Hand-over after the visit to the machining group, for the design office.

They run their own cells and repair everything in them. They load machine tools, grind and glue, and need a six-axis industrial robot arm that stands on the floor. We plan 800 a year.

**Work**
- Payload 50 kg, gripper included, with its centre of mass up to 150 mm ahead of the tool face and 100 mm off its axis.
- Reach 2,118 mm from the vertical axis to the wrist centre, with stations all the way round.
- At least 100°/s on the three main axes and 200°/s on the wrist axes.

**Fits**
- Tool face to ISO 9409-1-80-6-M8.
- Their floor plates have four M20 anchors on 532 x 464 mm. The base may cover 850 x 700 mm, lifting points and sockets included.
- Their truck moves arms between cells: 600 kg at most, fork blades up to 150 x 60 mm.
- Our standard cabinet: 400 V three-phase, six servo drives, one 24 B power and one 16 B signal plug.

**Conditions**
- Halls up to 40 °C, with coolant mist and grinding dust.
- Cabinets stay off for up to four weeks. The arm must still know its position afterwards.

**Repairs**
- Their fitters want to change any one motor in an hour, with the arm standing.
- The wrist suffers most in collisions. They will keep a spare and want the arm back at work within a shift, on its old programs.
- If an axis runs into its end at full speed, only small parts may need renewing.

**Ourselves**
We are a robot builder. We have no permanent moulds for a series of this size, and our boring head doesn't reach bores of 140 mm and over.

**Design reasoning**

**1. What the shoulder has to hold.** The worst case is the arm level and stretched. The load's centre lies √(330² + 100²) = 345 mm from the wrist centre, and the wrist centre 1,853 mm from J2. The payload gives 50 x 9.81 x 2.20 = 1,080 Nm. I estimate the links at 1,800 Nm, so J2 holds about 2,880 Nm. J3 holds about 1,100 Nm. J4 and J5 see 50 x 9.81 x 0.345 = 170 Nm plus the wrist head, and J6 sees 49 Nm.

**2. Reach, split over three lengths.** J2 stands 265 mm ahead of J1, the upper arm is 850 mm, and the forearm runs 980 mm along a line 215 mm above J3: 265 + 850 + √(980² + 215²) = 2,118 mm. With J2 on the J1 axis the links would be 14% longer. J2 would then need about 3,260 Nm, more than its drive gives.

**3. No balancer at J2.** A 4.4 kW motor of 28 Nm on a 141:1 reducer gives 28 x 141 x 0.8 = 3,160 Nm, rated at 3,100. If the links weigh what I estimate, that holds the arm without a spring or gas cylinder, which would be one more wearing part. The margin is only 220 Nm, and it rules the rest of the arm.

**4. Wrist motors behind the elbow.** Three motors of 7 kg at the wrist would sit 0.92 m further out and add 21 x 9.81 x 0.92 = 190 Nm at J2. The shafts saved would give back only part of that, and the motors would hang in the coolant. So they sit on a plate behind the gear case and drive three nested shafts.

**5. Iron to the elbow, aluminium beyond.** Each 10 kg a metre out from J2 takes 98 Nm of the margin. Base, J1 ring, turret and upper arm are ductile iron. Elbow housing, motor plate, forearm, wrist head and its two covers are A356.
- The forearm's waist is 100 mm across with an 8 mm wall, a modulus of 49,300 mm³. Even J3's full peak of 4,000 Nm there gives 81 MPa, about half the yield of A356-T6.
- The wrist body is iron. Its neck leaves only 7 to 9 mm round the bearing seats, and iron has more than twice the stiffness.

**6. One arm plate, beside the turret.** A forked upper arm would need a second bearing and would shut the J2 motor in. A single hollow plate, 70 mm thick between its hubs, hangs on the reducers' own main bearings. The forearm stays in the plane of J1, and the J2 and J3 motors come out sideways.

**7. A hollow J1, and a stop that gives way.** A motor on the J1 axis would force the leads round the outside, where a full turn drags them. The motor stands 150 mm off the axis, and 24 and 96 teeth drive a hollow 30:1 reducer, 120:1 in all. The leads rise through a tube of 62 mm bore. Below its upper clip they lie loose for 1.3 m, so half a turn twists them by 138° a metre.

A fixed stop post would cost the width of post and lug, 65 mm at a radius of 261 mm, or 14° of the circle. The post therefore stands on a lever that swings 32° each way.

**8. Speed and torque of each axis**

| Axis | Ratio | Needed, Nm | Rated, Nm | Speed, °/s |
|---|---|---|---|---|
| J1 | 120 | acceleration only | 1,900 | 150 |
| J2 | 141 | 2,880 | 3,100 | 120 |
| J3 | 121 | 1,100 | 1,600 | 140 |
| J4 | 91.6 | 180 | 280 | 240 |
| J5 | 87.2 | 180 | 290 | 230 |
| J6 | 61 | 49 | 170 | 330 |

J2 is the slowest: its motor's 3,000 rpm / 141 is 128°/s.

**9. Wrist gears that let a motor out.** All three gear pairs have 120 teeth of module 1.5, so every motor sits 90 mm from the shafts. The wheels grow toward the front: 61, 67 and 73 teeth. The J4 pinion, 73.5 mm over its tips, passes the 103.5 mm wheel behind its own with 1.5 mm to spare. With 60 teeth on every gear it would have to be threaded through the other wheels' teeth.

**10. A wrist that draws off whole.** The two inner shafts end in splines of 35 and 19 teeth. Twelve M8 hold the wrist to the J4 reducer. A spare comes with its mitre gears shimmed and its own neck seals. A diamond dowel clocks the wrist on that reducer, and each axis has a pair of reamed gauge holes to bring it back to zero.

**11. Stops that spare the castings.** At J2 and J3 a cast lug of the arm meets a nylon buffer 3° past the range. J2's peak torque presses with 7,800 / 0.1495 = 52 kN. I estimate that a J2 buffer takes 1.6 kJ against 1.3 kJ in a full-speed run, the motor's rotor included. The motor may go on pushing while the buffer yields; that work isn't in the 1.3 kJ and has to be added before release. If the sum passes 1.6 kJ, the buffers must be larger. At J1 an S355 lug folds first. Buffers and lug are then renewed.

**12. Leads and memory.** At 40 °C in a bundle, leads of 6, 2.5 and 1 mm² bear 23, 13.5 and 7.5 A, against 17, 12 and 5 A rated. One 42 mm sleeve runs up the outer face of the arm, where it can be changed. Three AA cells behind a small cover on the base feed the encoders 1 mA, which is 0.67 Ah in four weeks.

**Making**
- Housings: sand castings, as there are no permanent moulds. As a rule they have 1.5° of draft, and 3 to 6 mm of stock on machined faces. Welded boxes would need many pieces for the turret's gear room, which one core forms.
- Wide reducer seats: jig-ground in iron. The 184 mm seat in the elbow and the 140 mm one in the wrist head are milled, gauged and re-cut to H7. The forearm's is turned.
- Shafts: C45, turned, with seal tracks and splines induction-hardened and journals ground. Gears: 16MnCr5, hobbed and case-hardened.
- Plates and brackets: laser-cut, some bent. Fork pockets: sawn tube welded to bolted bars.
- Bought: six servo motors with brakes and absolute encoders, six cycloidal reducers, mitre gears, bearings, seals, sockets and cells.

**Assembly**
1. Fit the cable tube and stop lever to the base. Build ring, J1 reducer and turret, lower them on, and fasten from below with twelve M14.
2. Fit the J1 motor, the J2 reducer with its stop, the J2 motor, then the upper arm.
3. Build the elbow with the J3 drive and bolt it to the arm.
4. Insert the nested shafts, press on their wheels, then add forearm, J4 reducer, motor plate and motors.
5. Build the wrist on a bench, slide it onto the splines, and tighten its screws with an angle driver.
6. Lay the harness, close the covers, bolt on the fork pockets, grease, and set the axes to zero.

For service, prop the arm before a motor comes off, since the brake goes with it. Before release the arm must get that prop: an adjustable strut across J2 or J3, to be worked out for 2,880 and 1,100 Nm. For a wrist motor the load comes off first. Four screws hold each motor.

**Check against the brief**
- Payload at full stretch: not shown yet. J2 needs 2,880 of 3,100 Nm, a margin of 7% that rests on the estimate for the links. Their moment has to be worked out from the model before release; above 2,020 Nm, J2 needs a stronger drive or lighter links. The tilting loads on the reducers' bearings are to be tested.
- Reach: met, 2,118 mm. Full turn: met, 360°.
- Speed: met, at least 120°/s on the main axes and 230°/s on the wrist, against 100 and 200.
- Tool face: met, six M8 on an 80 mm circle, with a 100 mm spigot. Anchors: met, four 22 mm holes on 532 x 464 mm. Supply and plug sizes: met, six 400 V motors on one 24 B and one 16 B socket.
- Base: met, 780 x 624 mm over pockets and sockets, against 850 x 700.
- Mass: 538 kg expected, against 600; the first arm is to be weighed. Blades: met for size, with the lift itself to be tested. The pockets open 180 x 80 mm, and between them 175 x 78 mm stay free beside the base's cone and over the bars' screw heads.
- 40 °C: met for the leads; motor heating to be tested. Mist and dust: gaskets, O-rings and lip seals are in place; to be tested. The cable tube is still open at the top round the leads, above the sockets' backs and the battery board, and must get a seal there.
- Four weeks off: met with cells of 2 Ah.
- Motor in an hour: missed at J2 and J3, whose motors can't come off safely until the prop is worked out; to be tested at the other axes.
- Wrist in a shift, old programs: to be tested.
- Full-speed run into the end: to be tested at J1 to J3, once the motors' push is in the sums. Missed at J5, which has no hard stop: past its range the head would strike the wrist's neck, which at 120° is under 5 mm away. Before release J5 needs a smaller range and a stop with renewable buffers short of 120°, to be worked out for its peak torque and full speed. J4 and J6 meet nothing and can turn on.

**Weak spots**
- Over J3 the sleeve bends on about 85 mm, only seven diameters of its 12 mm lead. It needs robot cable and regular inspection.
- After a crash at J3, the stop's dowel holes in the aluminium need a look. The housing is no small part, so the pressure in these holes has to be worked out before release; if they would yield, they need steel bushes.
- The turret has two thick places that are hard to feed, so the first casting gets an ultrasonic test.
- The fork pockets' floors bend if a blade bears unevenly. With the arm on the outer edges of two pockets, each floor takes 538 x 9.81 / 2 x 0.095 = 251 Nm. The 200 x 100 mm tube has a 10 mm wall, which keeps that to 167 MPa against a yield of 235; a 5 mm wall would see four times as much. A proof lift is due before release.
- The wrist axes are coupled, and the controller must correct for it.

The model does not have the changes due before release yet: it still shows J5 with its full range, and it lacks the J5 stop, the prop for J2 and J3 and the cable tube's seal.

design.py (build123d, millimetres) builds the pieces and their assembly, and ends with product, the parts list, where each made piece names the folder of its shop programs. Its other words: bodies: what moves as one, the first standing still; joins: how the copies of a body hold; joints: a tree, each at 0 in the pose drawn; stops: copies that meet at the end of a range; couples: gears, screws, belts and cables; followers: pushed along until they touch; cables: drawn only; order: each copy with the way it comes from, and how far; show: about six seconds of the product at work; stands: false if it is held, hung or bolted down; mounted: what a wall, door or bench holds; pushed: stays until it is moved on; yearly: how many are made in a year; spec: the ratings, loads, sizes and flows of such a product; drives: what moves each axis; tools: tool points with their payload. Part 1 of 4:

FILE: design.py
"""Six-axis industrial robot arm, 50 kg payload, 2118 mm reach."""

from collections import defaultdict, namedtuple
from functools import cache
from math import acos, atan2, ceil, cos, degrees, dist, hypot, pi, radians, sin, sqrt, tan

from build123d import *


# ---------------------------------------------------------------- axes
SHOULDER_OFFSET, SHOULDER_HEIGHT = 265, 520
ARM_LENGTH, ARM_LEAN = 850, 46
ELBOW_OFFSET, FOREARM_LENGTH, FLANGE_REACH = 215, 980, 180

# ---------------------------------------------------------------- general
DRAFT = 1.5  # degrees, on all cast walls
STOCK = 3  # on machined faces of castings
JIG_POINT = 118  # degrees, of the drills that are used in jigs
LEAD_IN = 0.5  # chamfer of seats, spigots and shaft ends
SLIP, TIGHT = 0.03, 0.02  # off a shaft that slides in, on a shaft that is pressed in
PRESSED = 0.011  # on the seat of a bearing's tight ring, or of a keyed wheel
END_PLAY = 0.1  # of what is shut in between two bolted pieces
BACKLASH = 0.02  # of the module, off each gear's teeth
# As drawn, every axis stands at its mastering angle: a reamed hole on each side of the joint takes the pins of a gauge
GAUGE_PIN, WRIST_GAUGE_PIN = 6, 4
# A dowel that only clocks a joint has a diamond head, whose two lands bear across the line to the joint's centre
DIAMOND_DOWELS = {(8, 16): "Dowel 8x16", (6, 20): "Diamond dowel 6x20"}
DIAMOND_PLAY, DIAMOND_LAND, DIAMOND_FLANK = 0.06, 0.2, 30  # off the head; a land's share of the diameter; degrees

# ---------------------------------------------------------------- base
FOOT_X, FOOT_Y, FOOT_CORNER, FOOT_PAD = 620, 584, 60, 128
FOOT_UNDER, FOOT_TOP = 8, 30
ANCHOR_X, ANCHOR_Y, DOWEL_X, DOWEL_Y = 266, 232, 222, 256
CONE_FOOT_R, CONE_TOP_R, CONE_TOP, COLLAR_R, COLLAR_TOP, NECK_R = 238, 185, 150, 166, 184, 152
BASE_TOP, BASE_DECK, BASE_WALL = 215, 183, 13
BOX_WIDTH, BOX_FACE, BOX_BACK, BOX_TOP, BOX_WALL = 310, -296, -150, 176, 14
STEP_WIDTH, STEP_FRONT, STEP_TOP, NOTCH_FLOOR = 250, -240, 196, 179
TRAY_D, TRAY_T, TRAY_SEAT, TRAY_BOLTS, TRAY_BOLT_R = 500, 2, 10, 12, 240  # the bottom cover
GASKET_T, GASKET_GAP, GASKET_WIDTH, WEEP_HOLE = 2, 1.6, 20, 4  # rubber sheet as cut and as squeezed
FORK_X, FORK_SEAT, FORK_BAR, FORK_SPAN, FORK_BOLTS = 245, 74, (90, 20), 390, (32, 44)
POCKET, POCKET_WALL, POCKET_LENGTH, POCKET_X = (200, 100), 10, 90, 290
PLATE, PLATE_Z, PLATE_T = (306, 158), 95, 4
HATCH, HATCH_X, HATCH_T, HATCH_WINDOW = (108, 126), 88, 2, (84, 102)
BOARD, BOARD_T, BOARD_HOLES, BOARD_RISE, CELL_HOLES = (76, 94), 1.6, (66, 84), 8, ((0, 6), (0, -24))
# Holder BH-331P for three AA cells (IEC LR6), screwed to the board under the outer two
HOLDER, HOLDER_WALL, HOLDER_FLOOR, HOLDER_Y, HOLDER_PINS = (58, 48, 14), 1.5, 2, -9, ((-26.7, 6), (-26.7, -6.8))
CELL_D, CELL_LENGTH, CELL_PITCH, CELL_CONTACT = 14.3, 50.3, 15, 1
# Han B bulkhead housings: length, fixing holes, place on the plate
SOCKETS = {"Power socket": (140, 130, (-50, -32)), "Signal socket": (113, 103, (-63, 31))}
SOCKET_WIDTH, SOCKET_HOLES = 43, 32
LEVER_Y, LEVER_LENGTH, LEVER_WIDTH, LEVER_SWING, LEVER_T = -188, 82, 44, 32, 25
POST_D, POST_HEIGHT, POST_SHANK = 28, 36, 24
PIVOT_D, PIVOT_SUNK, PIVOT_LENGTH, PIVOT_THREAD, PIVOT_HEAD, PIVOT_BOSS = 20, 14, 25, (16, 22), (30, 14), (44, 54)  # ISO 7379
# Each pad stands a little out of a recess in the notch, so that a hard blow lands on the iron beyond it
LEVER_PAD, PAD_AT, PAD_PROUD = (30, STEP_TOP - NOTCH_FLOOR, 8), 28, 2.5
# The lug is the weakest link of the J1 stop: it bears the drive's peak torque, folds at 63 kN in a run at full speed, and is then renewed
LUG_WIDTH, LUG_T, LUG_TO = 30, 15, 287
LUG_FROM, LUG_ROOT, LUG_ARC, LUG_BOLT_R, LUG_DOWEL_R = 156, 56, 72, 184, 172
J1_INLET_Z, J1_INLET_R = 199, 70

# ---------------------------------------------------------------- J1 and turret
RING_R, RING_BOTTOM, RING_TOP = 197, 222, 300
RING_BOLTS, RING_BOLT_R, RING_RECESS, RING_GRIP = 24, 183, 24, 32
J1_MARK_R, J1_MARK_ANGLE, J1_MARK_HEIGHT = 214, -60, 35
TUBE_D, TUBE_BORE, TUBE_FOOT, TUBE_TOP, TUBE_SEAL = 70, 62, 191, 404, 378
BUSH_BORE, BUSH_LENGTH, BUSH_LIP = 54, 16, 5
J1_MODULE, J1_PINION, J1_WHEEL, J1_GEAR_Z, J1_GEAR_WIDTH = 2.5, 24, 96, 327, 24
J1_CENTRES = J1_MODULE * (J1_PINION + J1_WHEEL) / 2
DOME_RIM, DOME_R, DOME_TOP = 330, 105, 396
PAD_WIDTH, PAD_FRONT, PAD_BACK, PAD_UNDER, PAD_TOP = 192, -243, 66, 337, 405
PAD_PLUG_Z, PAD_BOSS_R, PAD_BOSS, PAD_ROUND = 384, 16, 5, 14
WEB_FROM, WEB_OUT = -350, -64
CHEEK_R, CHEEK_NEAR, CHEEK_FAR, CHEEK_ROUND, DISH_R, DISH_FLOOR = 175, -28, 92, 6, 160, -12
J2_MOTOR_SEAT, J2_FLOOR, J2_MARK, J2_MARK_R, STRUT_FAR = -10, 16, 56, 190, 12
J2_RANGE, J3_RANGE, OVERRUN = (-135 - ARM_LEAN, 85 - ARM_LEAN), (-22, 218), 3
# Under the skirt of each hub of the arm, a curved bar stands on the reducer's flange; two hardened dowels pass on into the casting.
# Just past each end of the range a cast lug of the arm meets a nylon buffer, which yields in a crash and is then renewed
# The bar's name, height, arc, middle, screws and dowels (degrees from its middle); the buffer's name and arc
HubStop = namedtuple("HubStop", "bar height arc angle screws dowel buffer buffer_arc")
HUB_STOPS = {"J2": HubStop("Shoulder stop", 60, 78, 236.25, 3, 33.75, "Shoulder buffer", 14), "J3": HubStop("Elbow segment", 50, 58, 45, 2, 22.5, "Elbow buffer", 16)}
BAR_WIDTH, BAR_NOTCH, BUFFER_WIDTH, BUFFER_LIFT, SKIRT_GAP, SIGHT_HOLE = 22, (24, 16), 20, 15, 3.5, (10, 20)
# The dowels of every stop are tight in the casting alone: the stop slips over them, and a reducer, which its spigot centres, has room round them
STOP_DOWEL_HOLE, FLANGE_DOWEL_HOLE = 12.1, 12.5
# Each buffer is held by a lightly set screw, inside the bar's centre line, whose head lies deeper than the buffer yields
BUFFER_SCREW, BUFFER_GRIP, BUFFER_INSET = (4, 16), 9, 2

# ---------------------------------------------------------------- upper arm (heights are y)
SHOULDER_R, ELBOW_R, FLANK_R = 175, 132, 1800
ARM_HUB, ARM_INNER, ARM_PARTING, ARM_OUTER, ARM_WALL = 96, 145, 178, 215, 10
HUB_FLOOR, ARM_SEAT, ARM_LAND, ARM_ROUND, ARM_BEVEL = 136, 140, 172, 20, 22
SHOULDER_RECESS, ELBOW_RECESS = (137, 100), (99, 60)  # radii: recess, inside of the bolt land
WINDOWS, WINDOW = (322, 546), (86, 64)
PLATE_STATIONS, PLATE_BOLTS, CORE_HOLE = (192, 442, 686), 82, 44
VENTS, VENT_D = ((188, 90), (707, 70)), 18
PLATE_LIFT, TIE_SLOTS, TIE = 2, 50, (4.8, 1.2)
RATING_PLATE, RATING_PLATE_X, ARM_EARTH_X = (52, 68, 0.5), 440, 250
CABLE_PLATE_T, CABLE_PLATE_WIDTH, CLAMP_X, CLAMP_WIDTH, CLAMP_BOLTS, CLAMP_SCREW = 5, 112, 85, 42, (22, 90), 5
CLAMP_LEGS, BRACKET_T, LINER, LINER_SQUEEZE = (21, 1, 39, -1, 44, -1, 39, 1, 21), 3, (50, 48), 0.5
STOP_R, STOP_ARC, STOP_T, STOP_PITCH = (162, 205), 48, 25, 11
STOP_SEAT, STOP_WALL = ARM_INNER - 2, 24  # the machined pad under the block, and the arm's wall there
HARNESS_D, CLIP_WIDTH, CLIP_T, CLIP_REACH = 42, 15, 1.6, 31
# Angle brackets for the harness's clips: flat lengths, width, place and spacing of the screws, place and height of the clip's hole
Bracket = namedtuple("Bracket", "legs width bolts eye")
BRACKETS = {"Harness bracket": Bracket((20, 1, 68), 44, (9, 24), (0, 66)), "Clip bracket": Bracket((22, 1, 32), 100, (9, 80), (-CLIP_REACH, 26))}
CLIP_TILT, CLIP_SLOPE = 40, -30  # of the first clip on the elbow: out of the arm's plane, and in it
LOOP_R = 165  # the leads' slack turn in the base

# ---------------------------------------------------------------- elbow and forearm (lengths run forward from J3)
DRUM_R, DRUM_BACK, J3_MOTOR_SEAT, J3_FLOOR = 135, -92, -10, -28
MOTOR_PLATE, CASE_REAR, CASE_FRONT, NOSE = 130, 156, 254, 278
CASE_HALF, CASE_BEVEL, CASE_WALL, CASE_LEDGE, NOSE_R = 125, 20, 13, -70, 112
ELBOW_LUG, TOP_PAD, TOP_PAD_WIDTH, PLATE_NOOK = (13, 38), 141, 92, 3
CASE_CHAMFER, NECK_STEP, NECK_PROUD = 14, 160, 22
NECK_HOLLOW_TOP, CORE_PLUG, CORE_PLUG_D = 138, (118, -46, DRUM_R - 3), 36
ROOT_FLANGE, ROOT_BOLTS, ROOT_BOLT_R, ROOT_LAND_R = 294, 16, 98, 87
RIB_END, RIBS, RIB_R, RIB_WIDTH = 408, 12, (84, 73, 73), 13
WAIST_R, FOREARM_WALL, BELL_FROM, BELL_FULL, BELL_END, BELL_R = 50, 8, 640, 695, 746, 88
FOREARM_BOSS = 486
BELL_WALL, BELL_PORT = (686, 701), 709  # the wall that shuts the J4 grease room, and its two ports
PINION_ROOM = 3.25  # milled round the J6 pinion
WRIST_MODULE, WRIST_TEETH, WHEEL_WIDTH = 1.5, 120, 14  # teeth of a pinion and its wheel together
WRIST_CENTRES = WRIST_MODULE * WRIST_TEETH / 2
# For each wrist axis: where its shaft begins, its wheel's hub, where the teeth begin, the bore and its interference, the pinion's teeth, the angle of its motor from the top.
# The wheels grow toward the front, so that each pinion passes those behind its own
Train = namedtuple("Train", "tail hub teeth_at bore fit pinion angle")
TRAINS = {"J4": Train(203, (216, 240), 216, 48, 0.025, 47, 45), "J5": Train(173, (184, 202), 184, 28, TIGHT, 53, -45), "J6": Train(149, (154, 172), 158, 14, PRESSED, 59, -135)}
WHEEL_EDGE = 0.2  # chamfer of the wheels' bores: small, so that they bear on the low shoulders of their shafts
# The two inner shafts end in splines, off which the wrist draws as a unit
Teeth = namedtuple("Teeth", "module count start end")
SPLINES, SPLINE_NECK = {"J5": Teeth(0.8, 35, 796, 816), "J6": Teeth(0.8, 19, 828, 844)}, 12

# ---------------------------------------------------------------- wrist (from the wrist centre)
WRIST_FLANGE, WRIST_FLANGE_T, WRIST_FLANGE_R, WRIST_NECK_R = -191, 27, 70, 43
BARREL_R, BARREL_END, DISC_R, DISC_FACE, DISC_T = 44, 44, 64, 42, 14
NECK_PAD, NECK_PAD_X, NECK_PAD_OUT = (28, 18), -122, 48
HEAD_R, HEAD_IN, HEAD_OUT, HEAD_SIDE, HEAD_FACE, HEAD_HALF, HEAD_CORNER_R = 88, 48, 80, 55, 132, 63, 76
CHIN_FROM, CHIN_WIDTH, CHIN_LOW, CHIN_PORT = 96, 30, 72, 106
DISC_ROOM = 5  # between the as-cast faces of the wrist body's disc and the head
SIDE_T, SIDE_R, SIDE_FRONT, SIDE_HALF, LONG_COVER_TOP = 20, 62, 112, 52, 104
SPUR_MODULE, SPUR_TEETH, SPUR_Y, SPUR_WIDTH, SPUR_BORE, SPUR_KEY = 1.5, 28, 77, 13, 15, 14
SPUR_CENTRES = SPUR_MODULE * SPUR_TEETH
CARTRIDGE_D, CARTRIDGE = 40, (35, 74)
SLEEVE_COLLAR, SPUR_ROOM = (46, 3), (48, 17)
Mitre = namedtuple("Mitre", "module teeth face bore hub_d hub_end key")
J5_MITRE, J6_MITRE, SHIM = Mitre(2, 28, 11, 30, 40, 52, 16), Mitre(1.5, 24, 7, 14, 26, 32, 16), 1
# The nested stub shafts of the driving mitre gears, behind the wrist centre: nose, front bearing, rear bearing, end
Stub = namedtuple("Stub", "nose front rear end")
J5_STUB, J6_STUB = Stub(34, J5_MITRE.hub_end + SHIM, 124, 160), Stub(14.5, 58, 134, FOREARM_LENGTH - SPLINES["J6"].start)
NECK_PILOT, NECK_PILOT_DEPTH, NECK_SHOULDER, MITRE_ROOM = 92, 8, 62, (68, 44)
# ISO 9409-1-80-6-M8: spigot 100 h8, recess 50 H7, dowel hole 8 H7
TOOL_D, TOOL_T, TOOL_CIRCLE, TOOL_RECESS, TOOL_DOWEL, TOOL_RIM = 100, 14, 80, 50, 8, (116, 4)

# ---------------------------------------------------------------- bought drives
Motor = namedtuple("Motor", "frame length flange pilot circle screw screw_length shaft reach cap plug grams rating")
# grams: stator, rotor, brake, encoder
MOTORS = {
    "Main motor": Motor(180, 160, 18, 114.3, 200, 12, 35, 35, 79, 44, 84, (12000, 5100, 1500, 400), "3 kW, 19 Nm at 1500 rpm (peaks of 57 Nm and 3000 rpm)"),
    "Shoulder motor": Motor(180, 210, 18, 114.3, 200, 12, 30, 35, 79, 44, 84, (16000, 7100, 1500, 400), "4.4 kW, 28 Nm at 1500 rpm (peaks of 71 Nm and 3000 rpm)"),
    "Wrist motor": Motor(120, 145, 12, 110, 145, 8, 25, 22, 55, 40, 22, (4300, 1800, 650, 300), "1.5 kW, 4.8 Nm at 3000 rpm (peaks of 14.3 Nm and 4500 rpm)"),
}
SHAFT_SHOULDER = 4
# Along each reducer's axis: the case's spigot, flange and body as (diameter, from, to), then the carrier; grams: case, carrier, input
Reducer = namedtuple("Reducer", "spigot flange body carrier case_bolts carrier_bolts ratio grams")
REDUCERS = {
    "J1": Reducer((290, 226, 279), (336, 279, 304), (270, 304, 306), (255, 211, 306), 157, 100, 30, (11500, 21500, 3000)),
    "J2": Reducer((276, 26, 54), (322, 54, 80), (276, 80, 133), (259, 22, ARM_SEAT), 149, 120, 141, (10000, 31000, 1000)),
    "J3": Reducer((184, 38, 58), (228, 58, 82), (184, 82, 133), (173, 34, ARM_SEAT), 103, 77, 121, (4800, 12200, 1000)),
    "J4": Reducer((140, 718, BELL_END), (172, BELL_END, 766), (144, 766, 786), (131, 720, FOREARM_LENGTH + WRIST_FLANGE), 79, 56, 59, (2000, 3650, 550)),
    "J5": Reducer((140, 46, HEAD_OUT), (174, HEAD_OUT, 92), (130, 92, 98), (124, DISC_FACE, 96), 79, 54, 69, (1900, 3250, 450)),
    "J6": Reducer((104, 112, HEAD_FACE), (2 * HEAD_CORNER_R, HEAD_FACE, 146), (124, 146, 165), (93, 114, FLANGE_REACH - TOOL_T), 69, 40, 59, (1500, 2000, 110)),
}
J1, J2, J3, J4, J5, J6 = REDUCERS.values()

# ---------------------------------------------------------------- standard parts
# pitch, head, clearance hole, counterbore
METRIC = {3: (0.5, 5.5, 3.4, 6.5), 4: (0.7, 7, 4.5, 8), 5: (0.8, 8.5, 5.5, 10), 6: (1, 10, 6.6, 11), 8: (1.25, 13, 9, 15),
          10: (1.5, 16, 11, 18), 12: (1.75, 18, 13.5, 20), 14: (2, 21, 15.5, 24), 16: (2, 24, 17.5, 26)}
BEARINGS = {"6000": (10, 26, 8), "6002": (15, 32, 9), "6003": (17, 35, 10), "6802": (15, 24, 5), "6805": (25, 37, 7), "6806": (30, 42, 7),
            "6908": (40, 62, 12), "6909": (45, 68, 12), "6910": (50, 72, 12)}
# Rotary lip seals by shaft: outside, width
SEALS = {15: (24, 5), 25: (32, 4), 30: (42, 5), 40: (52, 5), 45: (62, 7), 50: (65, 8), 70: (90, 10)}
# DIN 6885 keys by shaft: width, height, depth in the shaft. The tubes take the low form, DIN 6885-3, sunk less deep in their thin tails
KEYS = {14: (5, 5, 3), 15: (5, 5, 3), 22: (8, 7, 4), 28: (8, 5, 2.5), 30: (8, 5, 3.1), 35: (10, 8, 5), 48: (14, 6, 3.5), 50: (14, 6, 4)}
# DIN 471 by shaft: groove diameter, thickness, outside
CIRCLIPS = {14: (13.4, 1, 18), 28: (26.6, 1.5, 33), 48: (45.5, 1.75, 55), 50: (47, 2, 57)}
# Snap rings without lugs, type SB, by bore: groove diameter, thickness, radial width
SNAP_RINGS = {26: (27, 1.2, 1.75), 42: (43.2, 1.5, 2.3)}
GROOVE_WIDTHS = {1: 1.1, 1.2: 1.3, 1.5: 1.6, 1.75: 1.85, 2: 2.15}  # by the thickness of a circlip or snap ring
SPRING_DOWEL_WALL = 0.8  # ISO 8752, size 4
SHIMS = {14: 20, 30: 42}  # DIN 988 by shaft: outside
LOCK_WASHER, TERMINAL_RISE = (6.4, 11, 0.7), 7
WASHERS = {5: (17, 2), 8: (30, 3), 12: (42, 6)}  # shaft-end washers by screw: outside, thickness

UP = (Align.CENTER, Align.CENTER, Align.MIN)
DOWN = (Align.CENTER, Align.CENTER, Align.MAX)
PX, NX, PY, NY, PZ, NZ = (1, 0, 0), (-1, 0, 0), (0, 1, 0), (0, -1, 0), (0, 0, 1), (0, 0, -1)


# ================================================================ sketch helpers
def polar(r, angle):
    return r * cos(radians(angle)), r * sin(radians(angle))


def circle_of(r, count, start=0.0):
    return [polar(r, start + 360 * k / count) for k in range(count)]


def corners(x, y):
    return [(a * x / 2, b * y / 2) for a, b in ((1, 1), (-1, 1), (-1, -1), (1, -1))]


def facing(origin, z, x=None):
    """A frame at origin that looks along z."""
    return Location(Plane(origin, x_dir=x or (PZ if z[0] else PX), z_dir=z))


def outline(*points):
    """A face through (x, y) corners; a third number rounds that corner."""
    ends, edges = [], []
    for before, here, after in zip(points[-1:] + points[:-1], points, points[1:] + points[:1]):
        p = Vector(here[:2])
        a, b = (Vector(before[:2]) - p).normalized(), (Vector(after[:2]) - p).normalized()
        if len(here) < 3:
            ends.append((p, p))
            continue
        half = acos(a.dot(b)) / 2
        ends.append((p + a * (here[2] / tan(half)), p + b * (here[2] / tan(half))))
        edges.append(Edge.make_three_point_arc(ends[-1][0], p + (a + b).normalized() * (here[2] / sin(half) - here[2]), ends[-1][1]))
    edges += [Edge.make_line(p[1], q[0]) for p, q in zip(ends, ends[1:] + ends[:1]) if (p[1] - q[0]).length > 1e-6]
    return upward(Face(Wire.combine(edges)[0]))


def upward(face):
    return face if face.normal_at().Z > 0 else -face


def oblong(w, h, r=0, x=0, y=0):
    return outline(*[(x + a, y + b, r) if r else (x + a, y + b) for a, b in corners(w, h)])


def disc(r, x=0, y=0):
    return Face(Wire.make_circle(r, Plane((x, y, 0))))


def teardrop(r, centre, *points):
    """A circle drawn out along its tangents to a run of corners, which go anticlockwise."""
    def touch(p, side):
        dx, dy = p[0] - centre[0], p[1] - centre[1]
        return degrees(atan2(dy, dx) + side * acos(r / hypot(dx, dy)))
    a, b = touch(points[0], -1), touch(points[-1], 1)
    rim = [Vector(centre) + Vector(polar(r, t)) for t in (b, b + (a - b) % 360 / 2, a)]
    run = outline(tuple(rim[2])[:2], *points, tuple(rim[0])[:2])
    edges = [e for e in run.edges() if (e.center() - (rim[0] + rim[2]) / 2).length > 1e-4]
    return upward(Face(Wire.combine(edges + [Edge.make_three_point_arc(*rim)])[0]))


def sector(r0, r1, a0, a1):
    arcs = [Edge.make_three_point_arc(*(polar(r, a) for a in (a0, (a0 + a1) / 2, a1))) for r in (r0, r1)]
    return upward(Face(Wire.combine(arcs + [Edge.make_line(polar(r0, a), polar(r1, a)) for a in (a0, a1)])[0]))


def section(*points):
    """A half section (radius, z), to be revolved about Z."""
    return Plane.XZ * outline(*points)


def level(z, face):
    return Pos(0, 0, z) * face


def side_view(y, face):
    """A face drawn in (x, z), at that y."""
    return Plane.XZ.offset(-y) * face


def end_view(x, face):
    """A face drawn in (y, z), at that x."""
    return Plane.YZ.offset(x) * face


def rod(d, z0, z1, at=Location()):
    return at * Solid.make_cylinder(d / 2, z1 - z0, Plane((0, 0, z0)))


def lean(height):
    return abs(height) * tan(radians(DRAFT))


def gable(at, size, reach=30):
    """What is taken off a face that lies along the pull, to give it draft. at: z out of the face, x along the pull, on the parting."""
    ridge = section((-size / 2, -lean(size / 2)), (0, 0), (size / 2, -lean(size / 2)), (size / 2, reach), (-size / 2, reach))
    return at * Solid.extrude(Pos(0, -size / 2, 0) * ridge, (0, size, 0))


def stepped(start, rows, side, sharp=0, lead=LEAD_IN):
    """The (radius, z) of a run of (diameter, up to z), with a lead-in on every edge that stands out. side: 1 outside, -1 inside; sharp: a diameter that has none."""
    points = []
    for k, (d, end) in enumerate(rows):
        for z, other, way in ((start, k - 1, 1), (end, k + 1, -1)):
            rise = side * (d - rows[other][0]) / 2 if 0 <= other < len(rows) else 1
            edge = [(d / 2 - side * lead, z), (d / 2, z + way * lead)] if d not in (0, sharp) and rise > 1.5 * lead else [(d / 2, z)]
            points += edge[::way]
        start = end
    return points


def turned(start, outside, inside=None, bore_edge=LEAD_IN, sharp=0):
    """The half section of a turned piece."""
    return section(*stepped(start, outside, 1, sharp), *stepped(start, inside or [(0, outside[-1][1])], -1, lead=bore_edge)[::-1])


def flank(module, teeth, dedendum=1.25):
    """Radii and half angles up a 20 degree involute tooth."""
    pitch = module * teeth / 2
    base = pitch * cos(radians(20))
    roll = lambda r: sqrt((r / base) ** 2 - 1) - acos(base / r)
    low = max(base, pitch - dedendum * module)
    radii = [low + (pitch + module - low) * share for share in (0, 0.2, 0.55, 1)]
    return [(r, degrees((pi / 2 - BACKLASH) * module / 2 / pitch + roll(pitch) - roll(r))) for r in radii]


def toothed(module, teeth):
    """The rim of a spur gear, with a tooth on +X."""
    rise, root, edges = flank(module, teeth), root_d(module, teeth) / 2, []
    for k in range(teeth):
        middle, pitch = 360 * k / teeth, 360 / teeth
        sides = [[polar(r, middle + way * a) for r, a in (rise[0], rise[2], rise[3])] for way in (-1, 1)]
        floor = [sides[1][0], polar(root, middle + rise[0][1]), polar(root, middle + pitch - rise[0][1]), polar(rise[0][0], middle + pitch - rise[0][1])]
        edges += [Edge.make_three_point_arc(*sides[0]), Edge.make_line(sides[0][-1], sides[1][-1]), Edge.make_three_point_arc(*sides[1][::-1])]
        edges += [Edge.make_line(p, q) for p, q in zip(floor, floor[1:]) if dist(p, q) > 1e-6]
    return upward(Face(Wire(edges), [Wire.make_circle(root - 1)]))


def spline_bore(s):
    return round(s.module * (s.count - 2) + 0.2, 1)


def spline_gaps(s):
    """The corners of the broach for a spline's hub, with a gap on +X."""
    rise = [(r, a + degrees(2 * BACKLASH / s.count)) for r, a in flank(s.module, s.count)]
    rise = [(spline_bore(s) / 2 - 0.1, rise[0][1]), *rise[1:], (tip_d(s.module, s.count) / 2 + 0.2, rise[-1][1] / 2)]
    return [polar(r, 360 * k / s.count + way * a) for k in range(s.count) for way in (-1, 1) for r, a in rise[::-way]]


def frustum(a, b):
    """A solid with flat faces between two like polygons."""
    sides = [(p, q, s, r) for p, q, r, s in zip(a, a[1:] + a[:1], b, b[1:] + b[:1])]
    return Solid(Shell([Face(Wire.make_polygon(points)) for points in (a, b, *sides)])).fix()


def root_d(module, teeth):
    return module * (teeth - 2.5)


def tip_d(module, teeth):
    return module * (teeth + 2)


def mesh_angle(line, teeth, mate_teeth, mate_angle=0):
    """How a gear is turned to mesh with a mate, from which it lies in the direction line."""
    return line + 180 + 180 / teeth + (line - mate_angle) * mate_teeth / teeth


def keyway_top(d):
    _, height, depth = KEYS[d]
    return round(d / 2 - depth + height + 0.3, 1)


def keyway(d, z0, z1):
    """A hub's keyway, toward +X."""
    return Solid.extrude(level(z0, oblong(keyway_top(d), KEYS[d][0], x=keyway_top(d) / 2)), (0, 0, z1 - z0))


def key_slot(d, z, length, height=None):
    """A key's place in its shaft, toward +X."""
    width, high, depth = KEYS[d]
    return Solid.extrude(end_view(d / 2 - depth, oblong(width, length, width / 2, y=z)), (height or high, 0, 0))


def folded(legs, t):
    """The section of a strip bent square, inner radius t: flat lengths with +1 (up) or -1 (down) between them."""
    p, way, edges = Vector(0, 0), Vector(1, 0), []
    left = lambda v: Vector(-v.Y, v.X)
    edges.append(Edge.make_line(p, p + left(way) * t))
    for k, leg in enumerate(legs):
        if k % 2 == 0:
            edges += [Edge.make_line(p + left(way) * h, p + way * leg + left(way) * h) for h in (0, t)]
            p += way * leg
            continue
        centre, out = p + left(way) * (2 * t if leg > 0 else -t), left(way) * -leg
        edges += [Edge.make_three_point_arc(*(centre + v * r for v in (out, (out + way).normalized(), way))) for r in (t, 2 * t)]
        p, way = centre + way * (2 * t if leg > 0 else t), left(way) * leg
    return Plane.XZ * upward(Face(Wire.combine(edges + [Edge.make_line(p, p + left(way) * t)])[0]))


# ================================================================ places, holes and machined faces
PLACES, BODIES, HOLES, CUTS = defaultdict(list), defaultdict(list), defaultdict(list), defaultdict(list)
WHERE, BODY_OF = {}, {}
# at: on the surface, looking out of it. kind: drill (through), blind, flat (counterbore), ream or tap. over: metal above the surface. point: the drill's
Hole = namedtuple("Hole", "at kind d depth pitch over point", defaults=(0, 0, 140))
# A flat face within that diameter, or (length, width)
Facing = namedtuple("Facing", "at size stock", defaults=(3 * STOCK,))
# A bore with a floor; fit: finished to H7, with a lead-in
Seat = namedtuple("Seat", "at d depth fit over", defaults=(True, 0))
Pocket = namedtuple("Pocket", "at size r depth")


def put(piece, at, body):
    """Places one copy and gives its name."""
    PLACES[piece].append(at)
    copy = f"{piece}-{len(PLACES[piece])}"
    WHERE[copy], BODY_OF[copy] = at, body
    BODIES[body].append(copy)
    return copy


def hole(copy, at, *sizes, **more):
    """A hole at that place of the product; a piece takes its holes from its first copy."""
    piece, _, number = copy.rpartition("-")
    if number == "1":
        HOLES[piece].append(Hole(WHERE[copy].inverse() * at, *sizes, **more))


def screws(d, length, seat, spots, through, into, sunk=0, from_back=False, kind="Screw", drilled=True, deep=0):
    """Screws whose heads bear on seat. through: (copy, thickness) from the head on; into: the copy that is tapped, as deep as they need or as given."""
    pitch, _, clear, counterbore = METRIC[d]
    names = []
    for spot in spots:
        at, grip = seat * Pos(*spot), 0
        names.append(put(f"{kind} M{d}x{length}", at, BODY_OF[into]))
        if sunk:
            hole(through[0][0], at * Pos(0, 0, sunk), "flat", counterbore, sunk, over=STOCK)
        for copy, thick in through:
            mouth = at * Pos(0, 0, -grip - thick) * Rot(180, 0, 0) if from_back else at * Pos(0, 0, -grip)
            if copy and drilled:
                hole(copy, mouth, "drill", clear, thick)
            grip += thick
        hole(into, at * Pos(0, 0, -grip), "tap", d, deep or ceil(length - grip + 1.5 * pitch - 0.01), pitch)
    return names


def plug(copy, at, wall):
    """An M10 x 1 grease plug on a spot face."""
    hole(copy, at * Pos(0, 0, 2), "flat", 18, 2, over=STOCK)
    hole(copy, at, "tap", 10, 10, 1)
    hole(copy, at, "drill", 9, wall)
    return put("Grease plug", at, BODY_OF[copy])


def drain(copy, at, depth=0, kind="drill"):
    """A flush M10 x 1 plug: the second port of a grease room, so that each has an inlet and an outlet"""
    hole(copy, at, "tap", 10, 10, 1, 2)
    if depth:
        hole(copy, at, kind, 9, depth)
    return put("Drain plug", at, BODY_OF[copy])


def gauge_holes(d, *places):
    """The mastering holes of one axis: (copy, place) on each side of the joint."""
    for copy, at in places:
        hole(copy, at, "ream", d, 1.5 * d, over=1)


def hole_tool(h):
    r = h.d / 2
    if h.kind == "tap":
        core, deep = r - h.pitch / 2, h.depth + 2 * h.pitch
        points = [(r, -h.depth), (core, -h.depth), (core, -deep), (0, -deep - core * tan(radians(20)))]
    elif h.kind in ("ream", "blind"):
        points = [(r, -h.depth), (0, -h.depth - r / tan(radians(h.point / 2)))]
    else:
        points = [(r, -h.depth), (0, -h.depth)]
    return h.at * Solid.revolve(section((0, h.over), (r, h.over), *points), 360, Axis.Z)


def cut_tool(c):
    if isinstance(c, Seat):
        r, lead = c.d / 2, LEAD_IN * c.fit
        mouth = [(r + lead, c.over), (r + lead, 0)][not c.over:] + [(r, -lead)] * c.fit
        return c.at * Solid.revolve(section((0, c.over), *mouth, (r, -c.depth), (0, -c.depth)), 360, Axis.Z)
    if isinstance(c, Pocket):
        return c.at * Solid.extrude(oblong(*c.size, c.r), (0, 0, -c.depth))
    return c.at * Solid.extrude(oblong(*c.size) if isinstance(c.size, tuple) else disc(c.size / 2), (0, 0, c.stock))


def machine(piece):
    """Takes the piece's faces, seats and holes off the part that is being built."""
    for c in CUTS[piece]:
        add(cut_tool(c), mode=Mode.SUBTRACT)
    for kinds in (("flat",), ("drill", "blind", "ream"), ("tap",)):
        if tools := [hole_tool(h) for h in HOLES[piece] if h.kind in kinds]:
            add(tools, mode=Mode.SUBTRACT)


def copies(piece, part):
    return [at * part for at in PLACES[piece]]


# ================================================================ frames of the links
WORLD = Location()
ARM = facing((-SHOULDER_OFFSET, 0, SHOULDER_HEIGHT), PY, (sin(radians(ARM_LEAN)), 0, cos(radians(ARM_LEAN))))  # x up the arm
ARM_TIP = ARM * Pos(ARM_LENGTH, 0, 0)
SHOULDER = facing(ARM.position, PY)
FORE = Pos(ARM_TIP.position) * Rot(0, 0, 180)  # x forward, y to the motors' side
DRUM = facing((0, 0, 0), NY)  # J3, in FORE
LINE = facing((0, 0, ELBOW_OFFSET), PX)  # J4, in FORE
AXIS4 = FORE * LINE
WRIST = FORE * Pos(FOREARM_LENGTH, 0, ELBOW_OFFSET)
AHEAD, BEHIND, NEAR, FAR = (facing((0, 0, 0), way) for way in (PX, NX, PY, NY))
FLIP = Rot(180, 0, 0)
ORDER, JOINS = [], []
PAINTED = "Painted screw"  # sprayed with its link
# Screws are class 12.9, set with thread locker; flat joints round a grease room that have no O-ring get liquid flange sealant
# Screws whose heads bear on aluminium are tightened only as class 8.8, on machined faces of T6 castings


def up(z):
    return Pos(0, 0, z)


def under(z):
    return Pos(0, 0, z) * FLIP


def way_of(at):
    return [round(v, 6) for v in Plane(at).z_dir]


def step(parts, side=None, travel=60):
    """Puts a copy, several, or a group, from the side that the frame looks to."""
    parts = [parts] if isinstance(parts, str) else list(parts)
    return {"put": parts, "from": way_of(side), "travel": travel} if side else {"put": parts}


def drive_in(names):
    """Screws and plugs go in along their own axes."""
    length = names[0].rpartition("-")[0].rpartition("x")[2]
    return step(names, WHERE[names[0]], int(length) + 2 if length.isdigit() else 14)


def group(name, *steps):
    return {"group": name, "steps": list(steps)}


def press(a, b):
    JOINS.append([a, b, "press"])


def bearing(size, at, shaft, housing, tight="inner"):
    """The ring that turns under the load is pressed; the other one slides."""
    inner, outer = put(f"Bearing {size} inner", at, BODY_OF[shaft]), put(f"Bearing {size} outer", at, BODY_OF[housing])
    press(*{"inner": (inner, shaft), "outer": (outer, housing)}[tight])
    return [inner, outer]


def lip_seal(d, at, housing):
    """The grease lies on the seal's -z side."""
    copy = put("Lip seal {}x{}x{}".format(d, *SEALS[d]), at, BODY_OF[housing])
    press(copy, housing)
    return copy


def retaining_ring(piece, at, host):
    """A circlip or snap ring, sprung into its groove."""
    copy = put(piece, at, BODY_OF[host])
    JOINS.append([copy, host, "snap"])
    return copy


def dowel(at, tight, loose, d=8, length=16, sunk=8, through=0, diamond=None, wider=0):
    """A dowel that clocks a joint. at: on the joint face, looking out of the piece that it is pressed into; through: the thickness of the other, if its hole is open.

    diamond: the angle of the line to the joint's centre, along which a diamond head gives way; wider: the other's hole, if it is larger than the dowel.
    """
    hole(tight, at, "ream", d, sunk)
    hole(loose, at * (up(through) if through else FLIP), "ream", wider or d, through or length - sunk + 0.5, **({"point": JIG_POINT} if wider and not through else {}))
    piece = f"Dowel {d}x{length}" if diamond is None else DIAMOND_DOWELS[d, length]
    copy = put(piece, at * up(-sunk) * Rot(0, 0, diamond or 0), BODY_OF[tight])
    press(copy, tight)
    return step(copy, at, sunk + 2)


def earth(copy, at):
    """A ring terminal on a bare spot face, with its lead toward x"""
    EARTHS[copy] = at
    hole(copy, at * up(2), "flat", 24, 2, over=STOCK)
    return [step(put("Earth terminal", at, BODY_OF[copy]), at, 20), step(put("Lock washer", at * up(1), BODY_OF[copy]), at, 20),
            drive_in(screws(6, 10, at * up(1 + LOCK_WASHER[2]), [(0, 0)], [(None, 1 + LOCK_WASHER[2])], copy))]


def bolted_clip(eye, body):
    """A P-clip with its screw and nut, on a bracket's face."""
    clip = put("Harness clip", eye, body)
    return clip, [step(clip, eye, 30), drive_in([put("Screw M6x12", eye * up(CLIP_T), body)]), step(put("Nut M6", eye * under(-BRACKET_T), body), eye * FLIP, 10)]


def bolted_bracket(piece, at, host):
    b, bracket = BRACKETS[piece], put(piece, at, BODY_OF[host])
    return bracket, drive_in(screws(6, 14, at * up(BRACKET_T), [(b.bolts[0], side * b.bolts[1] / 2) for side in (1, -1)], [(bracket, BRACKET_T)], host, drilled=False))


def clip_bracket(piece, at, host, turn, name):
    """An angle bracket with a P-clip bolted to it: the clip, the two as a group, and the bracket's screws."""
    b = BRACKETS[piece]
    bracket, bolts = bolted_bracket(piece, at, host)
    clip, fitting = bolted_clip(at * facing((b.legs[0] + 2 * BRACKET_T, *b.eye), PX) * Rot(0, 0, turn), BODY_OF[host])
    return clip, group(name, step(bracket), *fitting), bolts


def key(d, length, at, shaft):
    copy = put(f"Key {KEYS[d][0]}x{KEYS[d][1]}x{length}", at * Pos(d / 2 - KEYS[d][2], 0, 0), BODY_OF[shaft])
    return step(copy, at * AHEAD, 8)


def end_screw(d, length, at, shaft, kind="Screw"):
    """A washer and a screw that hold a gear on the end of its shaft."""
    washer = put(f"End washer M{d}", at, BODY_OF[shaft])
    screw = put(f"{kind} M{d}x{length}", at * up(WASHERS[d][1]), BODY_OF[shaft])
    return [step(washer, at, 70), step(screw, at, 70)]


O_RINGS = {}


def o_ring(bore, cord, at, body):
    O_RINGS[name := f"O-ring {bore}x{cord}"] = bore, cord
    return put(name, at, body)


def motor_seal(m):
    return 2 * (int(m.pilot / 2) + 1)


def motor(kind, axis, at, host, rotor_body, turn=0):
    """A servo motor on its seat, the shaft along z and the plugs toward x."""
    m, body = MOTORS[kind], BODY_OF[host]
    fixed = [put(f"{kind} {part}", at, body) for part in ("stator", "brake", "encoder")]
    rotor = put(f"{kind} rotor", at * Rot(0, 0, turn), rotor_body)
    seal = o_ring(motor_seal(m), 2, at * up(-0.6), body)
    bolts = screws(m.screw, m.screw_length, at * under(-m.flange), circle_of(m.circle / 2, 4, 45), [(None, m.flange)], host)
    DRIVES[axis] = [fixed[0], rotor]
    return rotor, [step(fixed + [rotor]), step(seal, at, 90)], drive_in(bolts)


def reducer(axis, at, case_body, carrier_body):
    r = REDUCERS[axis]
    case, carrier = put(f"{axis} reducer case", at, case_body), put(f"{axis} reducer carrier", at, carrier_body)
    seal = o_ring(round(r.spigot[0] - 5), 3, at * up(r.spigot[2] - 8), case_body)
    return case, carrier, step(seal, at * FLIP, 70)


DRIVES, EARTHS = {}, {}

# ================================================================ base and J1
base = put("Base", WORLD, "base")
tube = put("Cable tube", WORLD, "base")
BOX_PLATE = facing((0, BOX_FACE, PLATE_Z), NY)
CUTS["Base"] += [
    Facing(under(0), (FOOT_X + 20, FOOT_Y + 20)), Seat(under(FOOT_UNDER), TRAY_D + 4, TRAY_SEAT - FOOT_UNDER, False, 2), Facing(up(BASE_TOP), 2 * NECK_R + 12),
    Seat(up(BASE_TOP), J1.carrier[0], BASE_TOP - J1.carrier[1]), Seat(up(J1.carrier[1]), TUBE_D, J1.carrier[1] - TUBE_FOOT),
    Facing(BOX_PLATE, (BOX_WIDTH + 20, 200)),
    *[Facing(Rot(0, 0, a) * Pos(FORK_X + 17, 0, FORK_SEAT) * Rot(0, 0, 90), (130, 80)) for a in (0, 180)]]
for x, y in corners(2 * ANCHOR_X, 2 * ANCHOR_Y):  # for M20 anchors
    hole(base, Pos(x, y, FOOT_TOP), "flat", 44, 2, over=1)
    hole(base, Pos(x, y, FOOT_TOP - 2), "drill", 22, FOOT_TOP - 2)
for x, y in corners(2 * DOWEL_X, 2 * DOWEL_Y):
    hole(base, Pos(x, y, FOOT_TOP), "flat", 32, 2, over=1)
    hole(base, Pos(x, y, FOOT_TOP - 2), "drill", 16, FOOT_TOP - 2)
press(tube, base)
bushes = [put("Tube bush", at, "base") for at in (under(TUBE_FOOT), up(TUBE_TOP))]
ORDER += [step(base), step(tube, WORLD, 30)]
for bush in bushes:
    press(bush, tube)
    ORDER.append(step(bush, WHERE[bush], 30))
# The leads are clamped in the tunnel to the connector box
TUNNEL_TOP = BOX_TOP - BOX_WALL - 2
base_clip, build, bolts = clip_bracket("Harness bracket", facing((-98, -150, TUNNEL_TOP), NZ), base, 0, "base clip")
ORDER += [build, step("@base clip", FLIP, 170), bolts, *earth(base, facing((0, -62, BASE_DECK + 2), NZ, NY)),
          drive_in([drain(base, facing((NECK_R, 0, J1_INLET_Z), PX), NECK_R - J1_INLET_R + 5, "blind")])]
hole(base, Pos(J1_INLET_R, 0, J1.carrier[1]), "drill", 8, J1.carrier[1] - J1_INLET_Z - 1)

# The lever swings in a V notch, between two buffers
PIVOT = Pos(0, LEVER_Y, NOTCH_FLOOR)
LEVER = PIVOT * Rot(0, 0, LEVER_SWING - 90)
lever, post = put("Stop lever", LEVER, "lever"), put("Stop post", LEVER * Pos(LEVER_LENGTH, 0, 0), "lever")
pivot = put("Shoulder screw", PIVOT * up(-PIVOT_SUNK), "base")
press(post, lever)
LEVER_WEB = PIVOT_LENGTH - PIVOT_SUNK - 0.4  # under the pivot's head
CUTS["Base"].append(Seat(PIVOT, PIVOT_D, PIVOT_SUNK))
hole(base, PIVOT * up(-PIVOT_SUNK), "tap", PIVOT_THREAD[0], PIVOT_THREAD[1] + 4, METRIC[PIVOT_THREAD[0]][0])
hole(lever, LEVER * up(LEVER_T), "flat", PIVOT_HEAD[0] + 1, LEVER_T - LEVER_WEB)
hole(lever, LEVER * up(LEVER_WEB), "ream", PIVOT_D, LEVER_WEB)
hole(lever, LEVER * Pos(LEVER_LENGTH, 0, LEVER_T), "ream", POST_SHANK, LEVER_T)
NOTCH_R, NOTCH_DEPTH, PAD_FLOOR = LEVER_WIDTH / 2 + PAD_PROUD, STEP_TOP - NOTCH_FLOOR, LEVER_WIDTH / 2 + LEVER_PAD[2]

CUTS["Base"] += [Pocket(PIVOT * Rot(0, 0, a - 90) * Pos(LEVER_LENGTH / 2, 0, NOTCH_DEPTH), (LEVER_LENGTH + 2 * NOTCH_R, 2 * NOTCH_R), NOTCH_R, NOTCH_DEPTH) for a in (LEVER_SWING, -LEVER_SWING)]
lever_buffers = []
for side in (1, -1):
    at = PIVOT * Rot(0, 0, side * LEVER_SWING - 90)
    CUTS["Base"].append(Pocket(at * Pos(PAD_AT, 0, NOTCH_DEPTH), (LEVER_PAD[0] + 24, 2 * PAD_FLOOR), 12, NOTCH_DEPTH))
    lever_buffers.append(put("Lever buffer", at * facing((PAD_AT, side * PAD_FLOOR, NOTCH_DEPTH / 2), (0, -side, 0)), "base"))
    JOINS.append([lever_buffers[-1], base, "glue"])
ORDER += [step(lever_buffers, WORLD, 20), group("stop lever", step(lever), step(post, WORLD, 25)), step("@stop lever", WORLD, 30), step(pivot, WORLD, 50)]

ring, turret = put("J1 ring", WORLD, "turret"), put("Turret", WORLD, "turret")
lug = put("Stop lug", Rot(0, 0, 180) * up(RING_BOTTOM - LUG_T), "turret")
j1_case, j1_carrier, j1_seal = reducer("J1", WORLD, "turret", "base")
j1_input, centre_gear = put("J1 reducer input", WORLD, "J1 input"), put("Centre gear", up(J1_GEAR_Z), "J1 input")
RING_SPOTS = circle_of(RING_BOLT_R, RING_BOLTS, 180 / RING_BOLTS)
RECESS_DEPTH = RING_TOP - RING_GRIP - RING_BOTTOM
CUTS["J1 ring"] += [
    Facing(up(RING_TOP), 2 * RING_R + 10), Seat(up(RING_TOP), J1.flange[0] + 1, RING_TOP - J1.flange[1], False),
    Seat(up(RING_TOP), J1.flange[0] + 10, 2.4, False), Seat(up(J1.flange[1]), J1.spigot[0], J1.flange[1] - RING_BOTTOM + 0.5), Facing(under(RING_BOTTOM), 2 * RING_R + 70),
    *[Pocket(Rot(0, 0, degrees(atan2(y, x))) * Pos(RING_BOLT_R + 12, 0, 0) * under(RING_BOTTOM), (RING_RECESS + 24, RING_RECESS), RING_RECESS / 2, RECESS_DEPTH) for x, y in RING_SPOTS]]
J1_MOTOR = Pos(0, -J1_CENTRES, PAD_TOP) * FLIP
CUTS["Turret"] += [
    Facing(under(RING_TOP), 2 * RING_R + 30), Seat(under(RING_TOP), J1.flange[0], 17),
    Facing(Pos(0, -J1_CENTRES - 4, PAD_TOP), (250, 196), 12), Pocket(Pos(74, STRUT_FAR + 47, PAD_TOP + 9), (84, 52), 12, 9),
    Seat(J1_MOTOR * FLIP, MOTORS["Main motor"].pilot, 5), Seat(under(TUBE_SEAL - 2), TUBE_D + 20, 12, over=1),
    Pocket(SHOULDER * under(DISH_FLOOR), (184, 184), 12, J2_MOTOR_SEAT - DISH_FLOOR), Seat(SHOULDER * under(J2_MOTOR_SEAT), MOTORS["Shoulder motor"].pilot, 5),
    Seat(SHOULDER * up(CHEEK_FAR), J2.flange[0] + 2, CHEEK_FAR - J2.flange[1], False, 1), Seat(SHOULDER * up(J2.flange[1]), J2.spigot[0], 30)]
J1_MARK = Pos(*polar(J1_MARK_R, J1_MARK_ANGLE))
hole(ring, J1_MARK * under(RING_BOTTOM), "ream", GAUGE_PIN, J1_MARK_HEIGHT)
gauge_holes(GAUGE_PIN, (base, J1_MARK * up(STEP_TOP)))
hole(j1_carrier, Pos(J1_INLET_R, 0, 0) * under(J1.carrier[1]), "drill", 9, J1.carrier[2] - J1.carrier[1])  # the grease's way up through the reducer
foot_seal, ring_seal = o_ring(2 * J1.carrier_bolts - 32, 3, up(J1.carrier[1] + 0.9), "base"), o_ring(J1.flange[0] + 2, 3, up(RING_TOP - 0.9), "turret")
LUG_SPOTS = [polar(LUG_BOLT_R, 180 + k * 360 / RING_BOLTS) for k in (-1, 0, 1)]  # on the lands between the bolt recesses
lug_dowels = [dowel(Pos(*polar(LUG_DOWEL_R, 180 + k * 360 / RING_BOLTS)) * under(RING_BOTTOM), ring, lug, 12, 35, 35 - LUG_T, LUG_T, wider=STOP_DOWEL_HOLE) for k in (-2, 2)]
JOINS += [[*pin["put"], ring, "glue"] for pin in lug_dowels]  # they hang in open holes, so they get retaining compound
ORDER += [
    group("J1 reducer", step([j1_case, j1_carrier, j1_input]), j1_seal, step(foot_seal, FLIP, 10), dowel(Pos(0, J1.carrier_bolts, 0) * under(J1.carrier[1]), j1_carrier, base, diamond=90)),
    group("sealed turret", step(turret), step(lip_seal(TUBE_D, up(TUBE_SEAL), turret), FLIP, 100)),
    group("turret", step(ring), step("@J1 reducer", WORLD, 100), drive_in(screws(10, 40, up(J1.flange[2]), circle_of(J1.case_bolts, 16, 11.25), [(j1_case, 25)], ring)),
          step(centre_gear, WORLD, 20), drive_in(screws(8, 25, up(J1_GEAR_Z + 12), circle_of(54, 8), [(centre_gear, 12)], j1_input)),
          step(ring_seal, WORLD, 40), dowel(Pos(0, RING_BOLT_R, RING_TOP), ring, turret, diamond=90), step("@sealed turret", WORLD, 80),
          drive_in(screws(10, 45, under(RING_TOP - RING_GRIP), RING_SPOTS, [(ring, RING_GRIP)], turret, from_back=True)),
          *lug_dowels, step(lug, FLIP, 20), drive_in(screws(8, 20, under(RING_BOTTOM - 7), LUG_SPOTS, [(lug, 7)], ring, LUG_T - 7))),
    step("@turret", WORLD, 220),
    drive_in(screws(14, 50, under(BASE_DECK + 1), circle_of(J1.carrier_bolts, 12, 15), [(base, J1.carrier[1] - BASE_DECK - 1)], j1_carrier, 1, from_back=True))]
# The sleeve begins in a clip over the tube, so that the leads only twist below it and lie still in the bend above it
at = up(PAD_TOP + 3 * STOCK) * Rot(DRAFT, 0, 90) * Pos(-HARNESS_D / 2 - CLIP_T - 2 * BRACKET_T - BRACKETS["Clip bracket"].legs[0], 0, 0)
tube_clip, build, bolts = clip_bracket("Clip bracket", at, turret, -90, "tube clip")
ORDER += [build, step("@tube clip", at * BEHIND, 80), bolts, *earth(turret, facing((-54, 44, PAD_TOP + 2 * STOCK), PZ, NY))]
turn = 180 / J1_PINION
j1_rotor, build, bolts = motor("Main motor", "J1", J1_MOTOR, turret, "J1 rotor", turn)
j1_pinion = put("J1 pinion", J1_MOTOR * Rot(0, 0, turn), "J1 rotor")
SLEEVE_END = MOTORS["Main motor"].reach + 1
ORDER += [group("J1 motor", *build, step(j1_pinion, J1_MOTOR, 90), *end_screw(12, 25, J1_MOTOR * up(SLEEVE_END), j1_rotor)),
          step("@J1 motor", WORLD, 110), bolts,
          drive_in([plug(turret, facing((0, PAD_FRONT - PAD_BOSS + 2, PAD_PLUG_Z), NY), 64)]),
          drive_in([plug(turret, SHOULDER * Pos(*spot) * under(DISH_FLOOR + 2), J2_FLOOR - DISH_FLOOR + 2) for spot in ((0, 108), (106, -56))])]

# ================================================================ J2, upper arm and J3
arm, elbow = put("Upper arm", ARM, "arm"), put("Elbow housing", FORE, "forearm")
for x, r, (recess, _) in ((0, J2, SHOULDER_RECESS), (ARM_LENGTH, J3, ELBOW_RECESS)):
    CUTS["Upper arm"] += [Seat(Pos(x, 0, HUB_FLOOR) * FLIP, r.carrier[0], ARM_SEAT - HUB_FLOOR, over=1), Seat(Pos(x, 0, ARM_LAND + STOCK), 2 * recess - 8, STOCK, False, 1)]
for x, y in VENTS:
    for side in (1, -1):
        hole(arm, ARM * Pos(x, side * y, ARM_OUTER), "drill", VENT_D, ARM_WALL + 4)
HUB_MARK = ARM_HUB + 14
gauge_holes(GAUGE_PIN, (turret, SHOULDER * facing((-J2_MARK_R, 0, J2_MARK + 16), NX)), (arm, SHOULDER * facing((3 - SHOULDER_R, 0, HUB_MARK), NX)))
gauge_holes(GAUGE_PIN, (elbow, FORE * facing((1 - DRUM_R, DRUM_BACK + 12, 0), NX)))
hole(arm, FORE * facing((3 - ELBOW_R, -HUB_MARK, 0), NX), "ream", GAUGE_PIN, 14, over=1)  # through the hub's skirt
for hub, r in ((ARM, SHOULDER_R), (ARM_TIP, ELBOW_R)):  # a sight hole in each skirt, to look at the buffers
    hole(arm, hub * Rot(0, 0, SIGHT_HOLE[1]) * facing((r - 3, 0, HUB_MARK + 6), PX), "drill", SIGHT_HOLE[0], 13, over=1)


def bar_middle(axis):
    """The radius of a stop bar's centre line."""
    return (REDUCERS[axis].body[0] + 1 + BAR_WIDTH) / 2


def buffer_half(axis):
    """Half the length of a buffer, whose mitred ends point to the joint's axis."""
    return bar_middle(axis) * tan(radians(HUB_STOPS[axis].buffer_arc / 2))


def hub_stop(axis, at, case, host, size):
    """The bar with a buffer screwed to each end, its dowels, and the long screws that pass it and the reducer's flange."""
    r, s, body = REDUCERS[axis], HUB_STOPS[axis], BODY_OF[host]
    foot, flange = at * up(r.flange[2]) * Rot(0, 0, s.angle), r.flange[2] - r.flange[1]
    bar, (notch, deep) = put(s.bar, foot, body), BAR_NOTCH
    build, pins, screw_r = [step(bar)], [], bar_middle(axis) - BUFFER_INSET
    sunk = screw_r * tan(radians(s.buffer_arc)) - BUFFER_GRIP
    for side in (1, -1):
        end = foot * Rot(0, 0, side * s.arc / 2) * facing((screw_r, 0, (s.height + BUFFER_LIFT) / 2), (0, side, 0))
        buffer = put(s.buffer, foot * Rot(0, 0, side * (s.arc + s.buffer_arc) / 2) * Pos(bar_middle(axis), 0, (s.height + BUFFER_LIFT) / 2) * Rot(90 - 90 * side, 0, 0), body)
        build += [step(buffer, end, 10), step(screws(*BUFFER_SCREW, end * up(BUFFER_GRIP), [(0, 0)], [(buffer, BUFFER_GRIP)], bar, sunk), end, 50)]
        spot = foot * Pos(*polar(r.case_bolts, side * s.dowel))
        pins.append(put("Dowel 12x70", spot * up(20 - 70), body))
        hole(bar, spot * FLIP, "ream", STOP_DOWEL_HOLE, 20.5, point=JIG_POINT)
        hole(case, spot, "drill", FLANGE_DOWEL_HOLE, flange)
        hole(host, spot * up(-flange), "ream", 12, 70 - 20 - flange)
        press(pins[-1], host)
    turns = [22.5 * (k - (s.screws - 1) / 2) for k in range(s.screws)]
    CUTS[s.bar] += [Pocket(Rot(0, 0, a) * Pos(r.case_bolts, 0, s.height), (2 * notch, notch), notch / 2, deep) for a in turns]
    grip = s.height - deep
    bolts = screws(size, 10 * round((grip + flange + 20) / 10), foot * up(grip), [polar(r.case_bolts, a) for a in turns], [(bar, grip), (case, flange)], host)
    return [step(pins, at, 50), group(f"{axis} stop", *build), step(f"@{axis} stop", at, 70), drive_in(bolts)]


def main_joint(axis, kind, at, seat, host, size, spots, carrier_size, pin):
    """A reducer in its housing, with the motor on the same axis and the arm on its carrier."""
    r, rotor_body = REDUCERS[axis], f"{axis} rotor"
    case, carrier, seal = reducer(axis, at, BODY_OF[host], "arm")
    face_seal = o_ring(round(2 * r.carrier_bolts - 32), 3, at * up(ARM_SEAT - 0.9), "arm")
    _, build, motor_bolts = motor(kind, axis, seat, host, rotor_body)
    gear = put(f"{axis} reducer input", seat, rotor_body)
    grip = r.flange[2] - r.flange[1]
    first = HUB_STOPS[axis].angle + 11.25 * (HUB_STOPS[axis].screws + 1)
    case_bolts = screws(size, 45, at * up(r.flange[2]), circle_of(r.case_bolts, 16, first)[:-HUB_STOPS[axis].screws], [(case, grip)], host)
    stopping = hub_stop(axis, at, case, host, size)
    arm_bolts = screws(carrier_size, 50 if size > 10 else 45, at * up(ARM_LAND), spots, [(arm, ARM_LAND - ARM_SEAT)], carrier, kind=PAINTED)
    draw_bolt = put("Screw M12x55", seat * up(SLEEVE_END + 32), rotor_body)
    groups = [group(f"{axis} reducer", step([case, carrier]), seal, step(face_seal, at, 10), dowel(at * Pos(*pin, ARM_SEAT), carrier, arm, diamond=degrees(atan2(pin[1], pin[0])))),
              group(f"{axis} motor", *build, step(gear, seat, 90), drive_in([draw_bolt]))]
    return groups, [step(f"@{axis} reducer", at, 90), drive_in(case_bolts), *stopping, step(f"@{axis} motor", at * FLIP, 150), motor_bolts], drive_in(arm_bolts)


J2_MOTOR = SHOULDER * up(J2_MOTOR_SEAT) * Rot(0, 0, -90)
groups, fitting, bolts = main_joint("J2", "Shoulder motor", SHOULDER, J2_MOTOR, turret, 12, circle_of(J2.carrier_bolts, 32), 12, (J2.carrier_bolts - 24, 0))
rating_plate = put("Rating plate", ARM * Pos(RATING_PLATE_X, 0, 0) * under(ARM_INNER), "arm")
JOINS.append([rating_plate, arm, "glue"])
ORDER += [*groups, *fitting, step(arm, ARM, 60), bolts, step(rating_plate, ARM * FLIP, 10)]
# The curved block is J3's dead stop
stop = put("Elbow stop", ARM_TIP * Rot(0, 0, 180) * up(STOP_SEAT - STOP_T), "arm")
CUTS["Upper arm"].append(Facing(facing((ARM_LENGTH + 7 - sum(STOP_R) / 2, 0, STOP_SEAT), NZ, PY), (180, 66), 2 * STOCK))
ORDER += [*[dowel(WHERE[stop] * Pos(*polar(sum(STOP_R) / 2, side * STOP_PITCH)) * under(STOP_T), arm, stop, 12, 35, 18, wider=STOP_DOWEL_HOLE) for side in (1, -1)], step(stop, ARM * FLIP, 30),
          drive_in(screws(8, 30, WHERE[stop] * under(9), [polar(sum(STOP_R) / 2, k * STOP_PITCH) for k in (-1.5, -0.5, 0.5, 1.5)], [(stop, STOP_T - 9)], arm, 9, kind=PAINTED))]

WRIST_MOTORS = {axis: LINE * Pos(*polar(WRIST_CENTRES, t.angle), MOTOR_PLATE) for axis, t in TRAINS.items()}
J4_BEARING = NOSE - 4 - BEARINGS["6910"][2]
J4_SEAL = J4_BEARING - CIRCLIPS[50][1] - 1 - SEALS[50][1]  # behind the circlip that holds the J4 shaft in its bearing
CUTS["Elbow housing"] += [
    Seat(DRUM * up(-DRUM_BACK), J3.flange[0] + 2, -DRUM_BACK - J3.flange[1], False, 1), Seat(DRUM * up(J3.flange[1]), J3.spigot[0], J3.flange[1] + J3_FLOOR - 2),
    Pocket(DRUM * FLIP, (184, 184), 12, -J3_MOTOR_SEAT), Seat(DRUM * under(-J3_MOTOR_SEAT), MOTORS["Main motor"].pilot, 5),
    Facing(LINE * up(NOSE), 2 * NOSE_R + 8), Seat(LINE * up(NOSE), BEARINGS["6910"][1], NOSE - J4_BEARING), Seat(LINE * up(J4_BEARING), SEALS[50][0], J4_BEARING - J4_SEAL),
    Facing(facing((CASE_REAR, 0, ELBOW_OFFSET + 32), NX, PY), (270, 212)), Facing(facing((CASE_REAR, 70, ELBOW_OFFSET - 100), NX), (70, 135)),
    Seat(WRIST_MOTORS["J6"] * under(CASE_REAR - MOTOR_PLATE), tip_d(WRIST_MODULE, TRAINS["J6"].pinion) + 2 * PINION_ROOM, WHEEL_WIDTH + 8, False)]
J3_MOTOR = FORE * DRUM * up(-J3_MOTOR_SEAT)
J3_SPOTS = [polar(J3.carrier_bolts, a + b) for a in (15, 135, 255) for b in (-14, 0, 14, 45, 75)]
groups, fitting, bolts = main_joint("J3", "Main motor", FORE * DRUM, J3_MOTOR, elbow, 10, J3_SPOTS, 10, polar(J3.carrier_bolts, 45))
core_plug = put("Core plug", FORE * Pos(CORE_PLUG), "forearm")
press(core_plug, elbow)
